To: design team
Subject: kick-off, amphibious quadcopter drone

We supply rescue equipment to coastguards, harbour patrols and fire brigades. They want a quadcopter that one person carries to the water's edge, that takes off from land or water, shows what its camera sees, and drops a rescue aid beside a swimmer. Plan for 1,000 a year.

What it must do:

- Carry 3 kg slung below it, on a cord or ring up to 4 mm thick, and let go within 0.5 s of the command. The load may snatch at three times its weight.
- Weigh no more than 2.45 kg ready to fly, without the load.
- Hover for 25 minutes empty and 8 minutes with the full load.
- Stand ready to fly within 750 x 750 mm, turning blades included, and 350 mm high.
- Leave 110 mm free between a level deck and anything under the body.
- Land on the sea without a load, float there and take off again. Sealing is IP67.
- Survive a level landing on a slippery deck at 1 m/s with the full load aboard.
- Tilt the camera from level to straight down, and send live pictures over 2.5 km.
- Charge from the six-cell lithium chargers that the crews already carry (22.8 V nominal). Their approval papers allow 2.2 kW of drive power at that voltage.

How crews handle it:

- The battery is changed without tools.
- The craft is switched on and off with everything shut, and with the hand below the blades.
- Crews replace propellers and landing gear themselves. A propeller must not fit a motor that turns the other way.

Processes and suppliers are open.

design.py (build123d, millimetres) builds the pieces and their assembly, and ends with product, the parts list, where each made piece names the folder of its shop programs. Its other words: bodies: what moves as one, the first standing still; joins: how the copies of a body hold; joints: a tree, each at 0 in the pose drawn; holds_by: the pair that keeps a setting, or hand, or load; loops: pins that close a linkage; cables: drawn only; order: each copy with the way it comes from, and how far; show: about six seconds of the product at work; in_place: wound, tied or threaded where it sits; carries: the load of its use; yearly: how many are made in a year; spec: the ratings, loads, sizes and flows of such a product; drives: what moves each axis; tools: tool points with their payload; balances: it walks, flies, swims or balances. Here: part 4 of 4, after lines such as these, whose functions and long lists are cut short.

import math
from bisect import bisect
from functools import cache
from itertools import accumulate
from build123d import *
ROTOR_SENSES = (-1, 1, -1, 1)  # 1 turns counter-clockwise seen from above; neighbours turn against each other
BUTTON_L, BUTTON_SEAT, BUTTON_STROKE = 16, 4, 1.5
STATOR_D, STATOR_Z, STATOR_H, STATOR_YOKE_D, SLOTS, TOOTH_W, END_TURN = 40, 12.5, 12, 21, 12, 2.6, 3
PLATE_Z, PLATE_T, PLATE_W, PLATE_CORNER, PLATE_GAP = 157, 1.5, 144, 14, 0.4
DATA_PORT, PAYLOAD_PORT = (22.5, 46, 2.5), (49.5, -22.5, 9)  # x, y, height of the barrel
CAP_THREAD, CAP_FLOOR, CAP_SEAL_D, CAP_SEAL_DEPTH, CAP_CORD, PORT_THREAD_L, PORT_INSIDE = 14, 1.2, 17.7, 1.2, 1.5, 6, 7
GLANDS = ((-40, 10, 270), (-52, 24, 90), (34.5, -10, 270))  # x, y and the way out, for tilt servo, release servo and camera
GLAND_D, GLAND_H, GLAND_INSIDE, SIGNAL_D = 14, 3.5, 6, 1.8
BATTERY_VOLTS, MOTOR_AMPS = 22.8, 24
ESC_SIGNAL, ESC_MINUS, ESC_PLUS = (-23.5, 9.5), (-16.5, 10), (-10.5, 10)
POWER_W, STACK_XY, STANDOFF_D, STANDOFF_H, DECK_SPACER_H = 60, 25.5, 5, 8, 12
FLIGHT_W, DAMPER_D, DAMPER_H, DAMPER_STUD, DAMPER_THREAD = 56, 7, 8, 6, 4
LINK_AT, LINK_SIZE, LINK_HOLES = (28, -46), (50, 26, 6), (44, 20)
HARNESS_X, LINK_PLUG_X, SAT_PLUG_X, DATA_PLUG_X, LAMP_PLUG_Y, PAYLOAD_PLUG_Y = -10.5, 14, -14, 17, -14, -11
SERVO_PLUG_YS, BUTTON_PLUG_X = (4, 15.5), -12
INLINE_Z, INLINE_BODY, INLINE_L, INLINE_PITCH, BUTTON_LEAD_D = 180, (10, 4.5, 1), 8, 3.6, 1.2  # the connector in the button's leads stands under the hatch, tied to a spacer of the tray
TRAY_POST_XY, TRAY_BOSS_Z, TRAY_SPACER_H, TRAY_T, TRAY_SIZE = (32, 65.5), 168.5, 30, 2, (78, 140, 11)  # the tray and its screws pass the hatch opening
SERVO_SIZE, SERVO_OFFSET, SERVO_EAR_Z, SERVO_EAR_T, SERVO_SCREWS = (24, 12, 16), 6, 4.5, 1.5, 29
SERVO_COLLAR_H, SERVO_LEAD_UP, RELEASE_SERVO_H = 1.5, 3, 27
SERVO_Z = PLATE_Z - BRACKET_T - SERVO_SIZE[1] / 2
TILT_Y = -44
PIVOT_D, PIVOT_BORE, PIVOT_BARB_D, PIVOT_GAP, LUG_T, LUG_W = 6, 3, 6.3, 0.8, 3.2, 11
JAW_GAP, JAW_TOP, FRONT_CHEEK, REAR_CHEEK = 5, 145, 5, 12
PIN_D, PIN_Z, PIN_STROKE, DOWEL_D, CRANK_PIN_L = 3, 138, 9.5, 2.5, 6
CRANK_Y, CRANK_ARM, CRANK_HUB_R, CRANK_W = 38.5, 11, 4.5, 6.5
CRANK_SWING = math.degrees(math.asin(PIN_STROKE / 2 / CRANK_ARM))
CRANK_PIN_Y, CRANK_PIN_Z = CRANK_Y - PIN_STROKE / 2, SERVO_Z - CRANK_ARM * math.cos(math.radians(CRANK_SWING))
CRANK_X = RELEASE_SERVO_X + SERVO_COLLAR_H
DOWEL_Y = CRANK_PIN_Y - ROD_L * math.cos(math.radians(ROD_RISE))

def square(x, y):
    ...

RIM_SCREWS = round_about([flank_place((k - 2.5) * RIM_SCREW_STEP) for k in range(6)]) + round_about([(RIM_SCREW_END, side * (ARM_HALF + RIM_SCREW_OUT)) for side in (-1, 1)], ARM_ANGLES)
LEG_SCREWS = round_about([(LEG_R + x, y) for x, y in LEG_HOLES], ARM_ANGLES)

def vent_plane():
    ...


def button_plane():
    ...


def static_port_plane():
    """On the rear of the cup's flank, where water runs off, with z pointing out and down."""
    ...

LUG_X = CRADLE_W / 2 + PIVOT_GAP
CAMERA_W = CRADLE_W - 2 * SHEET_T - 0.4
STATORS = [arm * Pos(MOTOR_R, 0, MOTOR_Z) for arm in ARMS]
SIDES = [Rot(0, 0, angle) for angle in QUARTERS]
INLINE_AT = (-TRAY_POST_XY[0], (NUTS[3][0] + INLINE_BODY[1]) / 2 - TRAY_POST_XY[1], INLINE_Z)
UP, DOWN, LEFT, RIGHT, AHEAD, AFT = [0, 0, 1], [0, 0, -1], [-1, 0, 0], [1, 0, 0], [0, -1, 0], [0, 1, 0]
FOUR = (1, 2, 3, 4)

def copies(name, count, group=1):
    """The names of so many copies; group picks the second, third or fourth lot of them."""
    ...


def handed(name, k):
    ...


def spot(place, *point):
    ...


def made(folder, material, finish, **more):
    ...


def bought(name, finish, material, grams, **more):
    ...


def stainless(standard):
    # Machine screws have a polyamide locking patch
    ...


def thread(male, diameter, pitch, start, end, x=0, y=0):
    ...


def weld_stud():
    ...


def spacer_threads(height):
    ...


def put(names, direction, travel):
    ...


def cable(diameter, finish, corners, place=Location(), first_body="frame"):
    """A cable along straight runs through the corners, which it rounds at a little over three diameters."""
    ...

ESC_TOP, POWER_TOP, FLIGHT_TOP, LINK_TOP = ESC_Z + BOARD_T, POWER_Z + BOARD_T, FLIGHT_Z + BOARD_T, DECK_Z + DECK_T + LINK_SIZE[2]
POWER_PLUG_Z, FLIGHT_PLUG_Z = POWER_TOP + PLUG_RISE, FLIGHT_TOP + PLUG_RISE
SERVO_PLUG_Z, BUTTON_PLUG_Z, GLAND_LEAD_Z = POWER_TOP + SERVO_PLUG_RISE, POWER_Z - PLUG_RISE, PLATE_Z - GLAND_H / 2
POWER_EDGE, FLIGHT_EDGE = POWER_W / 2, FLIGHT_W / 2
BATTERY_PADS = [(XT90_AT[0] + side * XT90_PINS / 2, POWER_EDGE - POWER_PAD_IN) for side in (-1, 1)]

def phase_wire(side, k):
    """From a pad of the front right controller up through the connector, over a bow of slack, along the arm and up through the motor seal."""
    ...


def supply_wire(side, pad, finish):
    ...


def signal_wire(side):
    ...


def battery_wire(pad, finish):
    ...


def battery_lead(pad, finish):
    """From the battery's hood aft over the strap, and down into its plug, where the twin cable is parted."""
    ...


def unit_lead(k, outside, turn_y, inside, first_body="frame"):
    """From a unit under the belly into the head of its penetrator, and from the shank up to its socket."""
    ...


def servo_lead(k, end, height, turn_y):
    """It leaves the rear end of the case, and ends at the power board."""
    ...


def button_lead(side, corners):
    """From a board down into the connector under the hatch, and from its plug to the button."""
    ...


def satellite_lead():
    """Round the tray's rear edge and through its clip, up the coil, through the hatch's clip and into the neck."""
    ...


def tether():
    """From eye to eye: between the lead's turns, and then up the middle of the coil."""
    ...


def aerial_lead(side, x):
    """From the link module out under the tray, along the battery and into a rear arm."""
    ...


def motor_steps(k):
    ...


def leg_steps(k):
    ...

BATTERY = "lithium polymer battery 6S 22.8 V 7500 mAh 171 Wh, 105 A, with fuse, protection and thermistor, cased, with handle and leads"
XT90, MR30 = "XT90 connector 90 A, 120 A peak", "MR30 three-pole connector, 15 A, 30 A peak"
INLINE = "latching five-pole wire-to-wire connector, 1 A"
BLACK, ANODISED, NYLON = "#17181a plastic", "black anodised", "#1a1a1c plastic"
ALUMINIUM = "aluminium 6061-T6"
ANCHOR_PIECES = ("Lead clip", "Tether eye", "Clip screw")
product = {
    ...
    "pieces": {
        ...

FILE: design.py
        "Thermal pad": made("thermal_pad", "silicone", "#8a93a6 rubber"),  # ceramic-filled silicone
        "Speed controller": made("speed_controller", "FR4", "red"),
        "Controller stud": weld_stud(),
        "Controller nut": stainless("ISO10511 M3"),
        "Standoff": bought("tapped weld stud 5 x 8, M3, ISO 13918 IT, AlMg3", ANODISED, "aluminium 5052-H32", 0.35, threads=[thread(False, 3, 0.5, STANDOFF_H, STANDOFF_H - 6)]),
        "Power board": made("power_board", "FR4", "green"),
        "Deck spacer": bought("hexagon spacer M3 x 12, male and female", "aluminium", ALUMINIUM, 0.9, threads=spacer_threads(DECK_SPACER_H)),
        "Deck": made("deck", "aluminium 5052-H32", ANODISED),
        "Deck screw": stainless("ISO7380 M3x6"),
        "Damper": bought("anti-vibration mount 7 x 8, M3 male and female", "#2f62b5 rubber", "rubber NBR", 1, threads=[thread(True, 3, 0.5, 0, -DAMPER_STUD), thread(False, 3, 0.5, DAMPER_H, DAMPER_H - DAMPER_THREAD)]),
        "Damper nut": stainless("ISO10511 M3"),
        "Flight board": made("flight_board", "FR4", "green"),
        "Flight board screw": stainless("ISO7380 M3x5"),
        "Link module": bought("radio and video link module, 3 km, 12 V 6 W", "aluminium", "aluminium", 20, threads=[thread(False, 2, 0.4, 0, 4.5, x / 2, y / 2) for x, y in square(*LINK_HOLES)]),
        "Link screw": stainless("ISO4762 M2x5"),
        "Tray insert": {"bought": "INSERT M3x4"},
        "Tray spacer": bought("hexagon spacer M3 x 30, male and female", "aluminium", ALUMINIUM, 2.1, threads=spacer_threads(TRAY_SPACER_H)),
        "Battery tray": made("battery_tray", "PA6-GF30", NYLON),
        "Tray screw": stainless("ISO7380 M3x6"),
        "Battery pad": made("battery_pad", "rubber EPDM", "black rubber"),
        "Battery": bought(BATTERY, "#3a4a66 plastic", "PC-ABS", 780),
        "Battery handle": bought(BATTERY, "black fabric", "fabric", 1, flexible=True),
        "Battery strap": bought("hook-and-loop strap 16 x 300", "#b3261e fabric", "fabric", 3, flexible=True),
        "Battery socket": bought(f"{XT90}, panel socket", "#e8b90f plastic", "PA6", 9),
        "Battery plug": bought(f"{XT90}, plug on the battery's leads", "#e8b90f plastic", "PA6", 8),
        "Socket screw": stainless("TAPPING 2.2x6.5"),
        "Motor plug": bought(MR30, "#e8b90f plastic", "PA6", 1.2),
        "Motor socket": bought(MR30, "#e8b90f plastic", "PA6", 1.2),
        "Button plug": bought(INLINE, "white plastic", "PA6", 0.3),
        "Button socket": bought(INLINE, "white plastic", "PA6", 0.3),
        "Plug tie": bought("hook-and-loop cable tie 5 x 60", "black fabric", "fabric", 0.1, flexible=True),
    },
    "bodies": {
        "frame": ["Lower shell-1"],
        **{f"rotor {k}": [f"{name}-{k}" for name in ("Motor shaft", "Motor bell", "Magnet ring", "Bearing spacer", "Shim washer", "E-clip", "Hub cover", "Propeller screw")] + [handed("Propeller adapter", k), handed("Propeller", k), *copies("Bearing inner ring", 2, k), *copies("Adapter screw", 4, k)] for k in FOUR},
        "camera": ["Servo output-1", "Camera cradle-1", "Camera-1", "Lens window-1", "Light window-1", *copies("Camera screw", 2)],
        "crank": ["Release servo output-1", "Release crank-1", "Crank pin-1", "Crank screw-1"],
        "link": ["Release link-1"],
        "pin": ["Release pin-1", "Cross pin-1"],
        "button": ["Button cap-1"],
    },
    "joins": [
        *[[name, "Upper shell-1", "glue"] for name in copies("Upper tape", 2) + copies("Aerial", 2)],
        *[[name, "Lower shell-1", "glue"] for name in copies("Lower tape", 2) + ["Belly gasket-1"]],
        # The knurled inserts are melted in
        *[[name, "Upper shell-1", "press"] for name in copies("Hatch insert", 4) + copies("Pod insert", 4)],
        *[[name, "Lower shell-1", "press"] for name in copies("Leg insert", len(LEG_SCREWS)) + copies("Belly insert", 12) + copies("Tray insert", 4)],
        # Studs and standoffs are welded on by capacitor discharge, and anodised with the plate
        *[[name, "Belly plate-1", "weld"] for name in copies("Payload stud", 5) + copies("Controller stud", 8) + copies("Standoff", 4)],
        *[[name, "Antenna cup-1", "glue"] for name in ("Antenna cap-1", "Port membrane-1")],
        ["Patch antenna-1", "Satellite board-1", "solder"],
        *[[f"{a}-{k}", f"{b}-{k}", how] for k in FOUR for a, b, how in (("Stator core", "Motor foot", "glue"), ("Magnet ring", "Motor bell", "glue"), ("Motor shaft", "Motor bell", "press"), ("Leg tube", "Leg socket", "clamp"), ("Foot", "Leg tube", "press"), ("Leg sleeve", "Foot", "press"))],
        *[[ring, f"Motor foot-{k}", "press"] for k in FOUR for ring in copies("Bearing outer ring", 2, k)],
        *[[f"E-clip-{k}", f"Motor shaft-{k}", "snap"] for k in FOUR],
        ["Pivot bush-1", "Camera bracket-1", "press"],  # and kept in by its barb
        *[[name, "Release frame-1", "press"] for name in copies("Pin bush", 3)],
        ["Cross pin-1", "Release pin-1", "press"],
        ["Crank pin-1", "Release crank-1", "press"],
        *[[name, "Battery tray-1", "glue"] for name in copies("Battery pad", 2)],
        ["Battery handle-1", "Battery-1", "glue"],
        *[[name, "Battery-1", "tie"] for name in copies("Battery strap", 2)],  # shut by hook and loop
        *[["Plug tie-1", name, "tie"] for name in ("Tray spacer-1", "Button plug-1")],
        ["Battery plug-1", "Battery socket-1", "press"],  # held by its sprung contacts
    ],
    "joints": [
        *[{"name": f"rotor {k}", "type": "hinge", "on": "frame", "moves": f"rotor {k}", "at": spot(STATORS[k - 1], 0, 0, STATOR_Z), "axis": UP} for k in FOUR],
        {"name": "camera tilt", "type": "hinge", "on": "frame", "moves": "camera", "at": [0, TILT_Y, SERVO_Z], "axis": RIGHT, "range": [0, 90]},
        {"name": "release", "type": "hinge", "on": "frame", "moves": "crank", "at": [CRANK_X, CRANK_Y, SERVO_Z], "axis": RIGHT, "range": [0, 2 * CRANK_SWING]},
        {"name": "release link", "type": "hinge", "on": "crank", "moves": "link", "at": [0, CRANK_PIN_Y, CRANK_PIN_Z], "axis": RIGHT},
        {"name": "release pin", "type": "slide", "on": "frame", "moves": "pin", "at": [0, JAW_GAP / 2 + REAR_CHEEK / 2, PIN_Z], "axis": AFT, "range": [0, PIN_STROKE]},
        {"name": "power button", "type": "slide", "on": "frame", "moves": "button", "at": list(button_plane().origin), "axis": list(-button_plane().z_dir), "range": [0, BUTTON_STROKE], "holds_by": ["Button cap-1", "Power button-1"]},
    ],
    "loops": [{"between": ["link", "pin"], "at": [0, DOWEL_Y, PIN_Z], "axis": RIGHT}],
    "drives": [
        *[{"joint": f"rotor {k}", "by": [f"Stator core-{k}", f"Magnet ring-{k}"], "rated": 0.275, "peak": 0.44, "speed": 9900 * 6, "brake": False} for k in FOUR],
        {"joint": "camera tilt", "by": ["Servo case-1", "Servo output-1"], "rated": 0.15, "peak": 0.5, "speed": 60, "brake": False},
        {"joint": "release", "by": ["Release servo case-1", "Release servo output-1"], "rated": 0.4, "peak": 1.2, "speed": 300, "brake": False},
    ],
    "tools": [{"on": "Release frame-1", "at": [0, 0, PIN_Z], "payload_kg": 3}],
    "carries": [{"on": ["Release pin-1"], "newtons": 30}],

    # Battery rail, 22.8 V (26.1 V charged), 13.5 A in hover, 40 A loaded, 96 A peak: 105 A battery with its fuse, XT90, 10 AWG, power board with the main switch, 16 AWG, four speed controllers.
    # Each controller reads its bridge's current at a shunt, holds it to 24 A and stops on a stall, so that the four stay under the battery's rating at any charge.
    # It drives its motor by three thin-walled 16 AWG wires, good for 200 C, with an MR30 connector, finds the rotor by back-EMF, and takes its throttle by a signal lead from the power board.
    # 5 V, 3 A, from the power board: by the 12-core harness the flight board, and from there the satellite board with compass and barometer, the button's lamp and the fused payload socket.
    # 7.4 V, 3 A, from a converter and fuse of their own on the power board: both servos by their own leads, each behind a resettable fuse.
    # 12 V, 1 A, from the power board: by the harness and the link lead to the link module, which feeds and reads the camera and has the two aerials.
    # There are no brakes. The power button under the nose works the main switch by its own lead: off, it empties the switch's gates, and cuts every drive with the hatch shut.
    "cables": [
        *[run(pad, finish) for run in (battery_lead, battery_wire) for pad, finish in zip(BATTERY_PADS, ("red rubber", "black rubber"))],
        *[supply_wire(side, pad, finish) for side in SIDES for pad, finish in ((ESC_PLUS, "red rubber"), (ESC_MINUS, "black rubber"))],
        *[signal_wire(side) for side in SIDES],
        *[phase_wire(side, k) for side in SIDES for k in range(3)],
        *servo_lead(0, 1, SERVO_SIZE[2], -6),
        *servo_lead(1, -1, RELEASE_SERVO_H, 52),
        # harness, link lead, camera lead through the hollow pivot
        cable(3, "grey plastic", [(HARNESS_X, -POWER_EDGE, POWER_PLUG_Z), (HARNESS_X, -44, POWER_PLUG_Z), (HARNESS_X, -44, FLIGHT_PLUG_Z), (HARNESS_X, -FLIGHT_EDGE, FLIGHT_PLUG_Z)]),
        cable(1.5, "white plastic", [(LINK_PLUG_X, -FLIGHT_EDGE, FLIGHT_PLUG_Z), (LINK_PLUG_X, -38, FLIGHT_PLUG_Z), (LINK_PLUG_X, -38, LINK_TOP)]),
        *unit_lead(2, [(CAMERA_W / 2, TILT_Y, SERVO_Z), (LUG_X + LUG_T + 4, TILT_Y, SERVO_Z)], TILT_Y, [(GLANDS[2][0], LINK_AT[1] + LINK_SIZE[1] / 2, LINK_TOP - 3)], "camera"),
        aerial_lead(1, 21),
        aerial_lead(-1, 11),
        # data socket, payload socket, the button's lamp and its contact
        cable(SIGNAL_D, "black rubber", [(*DATA_PORT[:2], PLATE_Z + PORT_INSIDE), (*DATA_PORT[:2], FLIGHT_PLUG_Z), (DATA_PLUG_X, 36, FLIGHT_PLUG_Z), (DATA_PLUG_X, FLIGHT_EDGE, FLIGHT_PLUG_Z)]),
        cable(SIGNAL_D, "black rubber", [(*PAYLOAD_PORT[:2], PLATE_Z + PORT_INSIDE), (*PAYLOAD_PORT[:2], FLIGHT_PLUG_Z), (37, PAYLOAD_PLUG_Y, FLIGHT_PLUG_Z), (FLIGHT_EDGE, PAYLOAD_PLUG_Y, FLIGHT_PLUG_Z)]),
        *button_lead(-1, [(x, LAMP_PLUG_Y, FLIGHT_PLUG_Z) for x in (-FLIGHT_EDGE, INLINE_AT[0] - INLINE_PITCH / 2)]),
        *button_lead(1, [(BUTTON_PLUG_X, -POWER_EDGE, BUTTON_PLUG_Z), (BUTTON_PLUG_X, -49, BUTTON_PLUG_Z), (INLINE_AT[0] + INLINE_PITCH / 2, -49, FLIGHT_PLUG_Z)]),
        satellite_lead(),
        tether(),
    ],
    # For service the battery and its tray come out through the hatch; the leads of motors, button, antenna and aerials then unplug there, and the belly plate drops out with all its boards
    "order": [
        *[step for k in FOUR for step in motor_steps(k)],
        *[step for k in FOUR for step in leg_steps(k)],
        {"group": "top", "steps": [
            {"put": ["Upper shell-1"]},
            put(copies("Hatch insert", 4), UP, 20),
            put(copies("Pod insert", 4), DOWN, 20),
            put("Vent-1", list(vent_plane().z_dir), 20),
            put("Vent nut-1", list(-vent_plane().z_dir), 50),
            put(copies("Aerial", 2), DOWN, 50),
            put(copies("Motor O-ring", 16), UP, 10),
            # Each motor's plug goes down through the slot, and the bung follows on its leads
            put(copies("Motor seal", 4), UP, 15),
            *[put(f"@motor {k}", UP, 20) for k in FOUR],
            put(copies("Motor pad", 4), DOWN, 30),
            put(copies("Backing plate", 4), DOWN, 30),
            put(copies("Motor screw", 16), DOWN, 35),
        ]},
        {"group": "camera", "steps": [{"put": ["Camera cradle-1"]}, put(["Camera-1", "Lens window-1", "Light window-1"], UP, 25), put(copies("Camera screw", 2), DOWN, 10)]},
        {"group": "gimbal", "steps": [
            {"put": ["Camera bracket-1"]},
            put("@camera", DOWN, 25),
            put("Pivot bush-1", RIGHT, 12),
            put(["Servo case-1", "Servo output-1"], LEFT, 20),
            put(copies("Servo screw", 2), LEFT, 20),
        ]},
        {"group": "pin", "steps": [{"put": ["Release pin-1"]}, put("Release link-1", AFT, 10), put("Cross pin-1", RIGHT, 12)]},
        {"group": "crank", "steps": [{"put": ["Release crank-1"]}, put("Crank pin-1", LEFT, 8)]},
        {"group": "release", "steps": [
            {"put": ["Release frame-1"]},
            put("Pin bush-2", AFT, 15),
            put("Pin bush-3", AFT, 8),
            put("Pin bush-1", AHEAD, 8),
            put("@pin", AFT, 30),
            put(["Release servo case-1", "Release servo output-1"], LEFT, 20),
            put(copies("Servo screw", 2, 2), LEFT, 20),
            put("@crank", RIGHT, 15),
            put("Crank screw-1", RIGHT, 15),
        ]},
        {"group": "deck", "steps": [
            {"put": ["Deck-1"]},
            put(copies("Damper", 4), UP, 10),
            put(copies("Damper nut", 4), DOWN, 10),
            put("Link module-1", UP, 10),  # on heat paste
            put(copies("Link screw", 4), DOWN, 10),
        ]},
        {"group": "plate", "steps": [{"put": ["Belly plate-1"]}, put(copies("Controller stud", 8) + copies("Standoff", 4), UP, 15), put(copies("Payload stud", 5), DOWN, 15)]},
        {"group": "belly", "steps": [
            {"put": ["@plate"]},
            put(["Data socket-1", "Payload socket-1"], DOWN, 15),
            put(copies("Socket nut", 2), UP, 15),
            put("@gimbal", DOWN, 15),
            put("@release", DOWN, 15),
            put(copies("Payload nut", 5), DOWN, 35),
            put(copies("Penetrator", 3), DOWN, 15),
            put(copies("Penetrator nut", 3), UP, 15),
            put(copies("Cap O-ring", 2), DOWN, 15),
            put(copies("Port cap", 2), DOWN, 15),
            put(copies("Thermal pad", 4), UP, 15),
            put(copies("Speed controller", 4), UP, 15),
            put(copies("Controller nut", 8), UP, 15),
            put("Power board-1", UP, 15),
            put(copies("Deck spacer", 4), UP, 15),
            put("@deck", UP, 15),
            put(copies("Deck screw", 4), UP, 20),
            put("Flight board-1", UP, 10),
            put(copies("Flight board screw", 4), UP, 10),
        ]},
        {"group": "tray", "steps": [{"put": ["Battery tray-1"]}, put(copies("Battery pad", 2), UP, 20), {"put": copies("Battery strap", 2), "in_place": "threaded"}]},
        {"group": "satellite", "steps": [{"put": ["Satellite board-1"]}, put("Patch antenna-1", UP, 10)]},
        {"group": "antenna", "steps": [
            {"put": ["Antenna cup-1"]},
            put("Port membrane-1", list(-static_port_plane().z_dir), 15),
            put("Neck seal-1", UP, 20),
            put("@satellite", UP, 15),
            put(copies("Satellite screw", 2), UP, 15),
            put("Antenna cap-1", UP, 15),
            put("Neck ring-1", DOWN, 20),
        ]},
        {"group": "hatch", "steps": [{"put": ["Hatch-1"]}, put("@antenna", UP, 20), put(copies("Neck screw", 2), DOWN, 30), *[put(f"{name}-2", DOWN, 30) for name in ANCHOR_PIECES]]},
        {"group": "button", "steps": [{"put": ["Power button-1", "Button cap-1"]}, put("Button O-ring-1", list(-button_plane().z_dir), 20)]},
        {"put": ["Lower shell-1"]},
        put(copies("Leg insert", len(LEG_SCREWS)) + copies("Belly insert", 12), DOWN, 20),
        put(copies("Tray insert", 4), UP, 45),
        put("@button", list(button_plane().z_dir), 20),
        put("Button nut-1", list(-button_plane().z_dir), 20),
        put("Belly gasket-1", DOWN, 15),
        put("@belly", DOWN, 50),
        put(copies("Belly screw", 12), DOWN, 40),
        put(copies("Tray spacer", 4), UP, 45),
        # The connectors of button and motors hang on their leads, and are mated in the open before the top is lowered
        put(["Button socket-1", "Button plug-1"], UP, 30),
        {"put": ["Plug tie-1"], "in_place": "tied"},
        *[put([f"Motor socket-{k}", f"Motor plug-{k}"], UP, 30) for k in FOUR],
        put("Hull gasket-1", UP, 15),
        put(copies("Pod O-ring", 4), UP, 10),
        put("@top", UP, 20),
        put(copies("Pod screw", 4), DOWN, 45),
        put(copies("Rim screw", len(RIM_SCREWS)), DOWN, 50),
        *[put(f"@leg {k}", DOWN, 30) for k in FOUR],
        put(copies("Leg screw", len(LEG_SCREWS)), DOWN, 20),
        put(copies("Upper tape", 2), UP, 30),
        put(copies("Lower tape", 2), DOWN, 30),
        # The tray goes in through the hatch; the socket, which came up with the belly on its leads, is then laid into its notch
        put("@tray", UP, 60),
        put("Battery socket-1", UP, 60),
        put(copies("Tray screw", 4) + copies("Socket screw", 2), UP, 55),
        *[put(f"{name}-1", UP, 50) for name in ANCHOR_PIECES],
        # The battery is lowered by its handle between the open straps, and its plug is then pushed home by hand
        put(["Battery-1", "Battery handle-1"], UP, 65),
        put("Battery plug-1", UP, 45),
        put("Hatch gasket-1", UP, 20),
        put("@hatch", UP, 25),
        put(copies("Thumb screw", 4), UP, 25),
        put([handed("Propeller", k) for k in FOUR], UP, 20),
        put(copies("Hub cover", 4), UP, 10),
        put(copies("Propeller screw", 4), UP, 25),
    ],
    "show": [
        {"move": {**{f"rotor {k}": ROTOR_SENSES[k - 1] * turns * 360 for k in FOUR}, "camera tilt": tilt, "release": release}, "seconds": 1.5, "steady": True}
        for turns, tilt, release in ((2, 0, 0), (6, 90, 0), (10, 90, 2 * CRANK_SWING), (14, 0, 0))
    ],
    "spec": {
        "grams": 2450,
        "volts": BATTERY_VOLTS,
        "watts": 2200,
        "ip": 67,
        # The pin is drawn against the friction of the rated load: 0.2 in its bushes and 0.5 under the line
        "work": [{"drive": "release", "by": "motor", "out": "release pin", "travel": PIN_STROKE, "newtons": 21, "rated": 400}],
        # A landing with the load at 1 m/s, the load snatching at three times its weight, and full thrust
        "loads": [
            {"on": "Foot-1", "newtons": 225, "way": UP},
            {"on": "Release pin-1", "newtons": 90, "way": DOWN, "at": [0, 0, PIN_Z]},
            {"on": "Hub cover-1", "newtons": 27, "way": UP},
        ],
    },
}
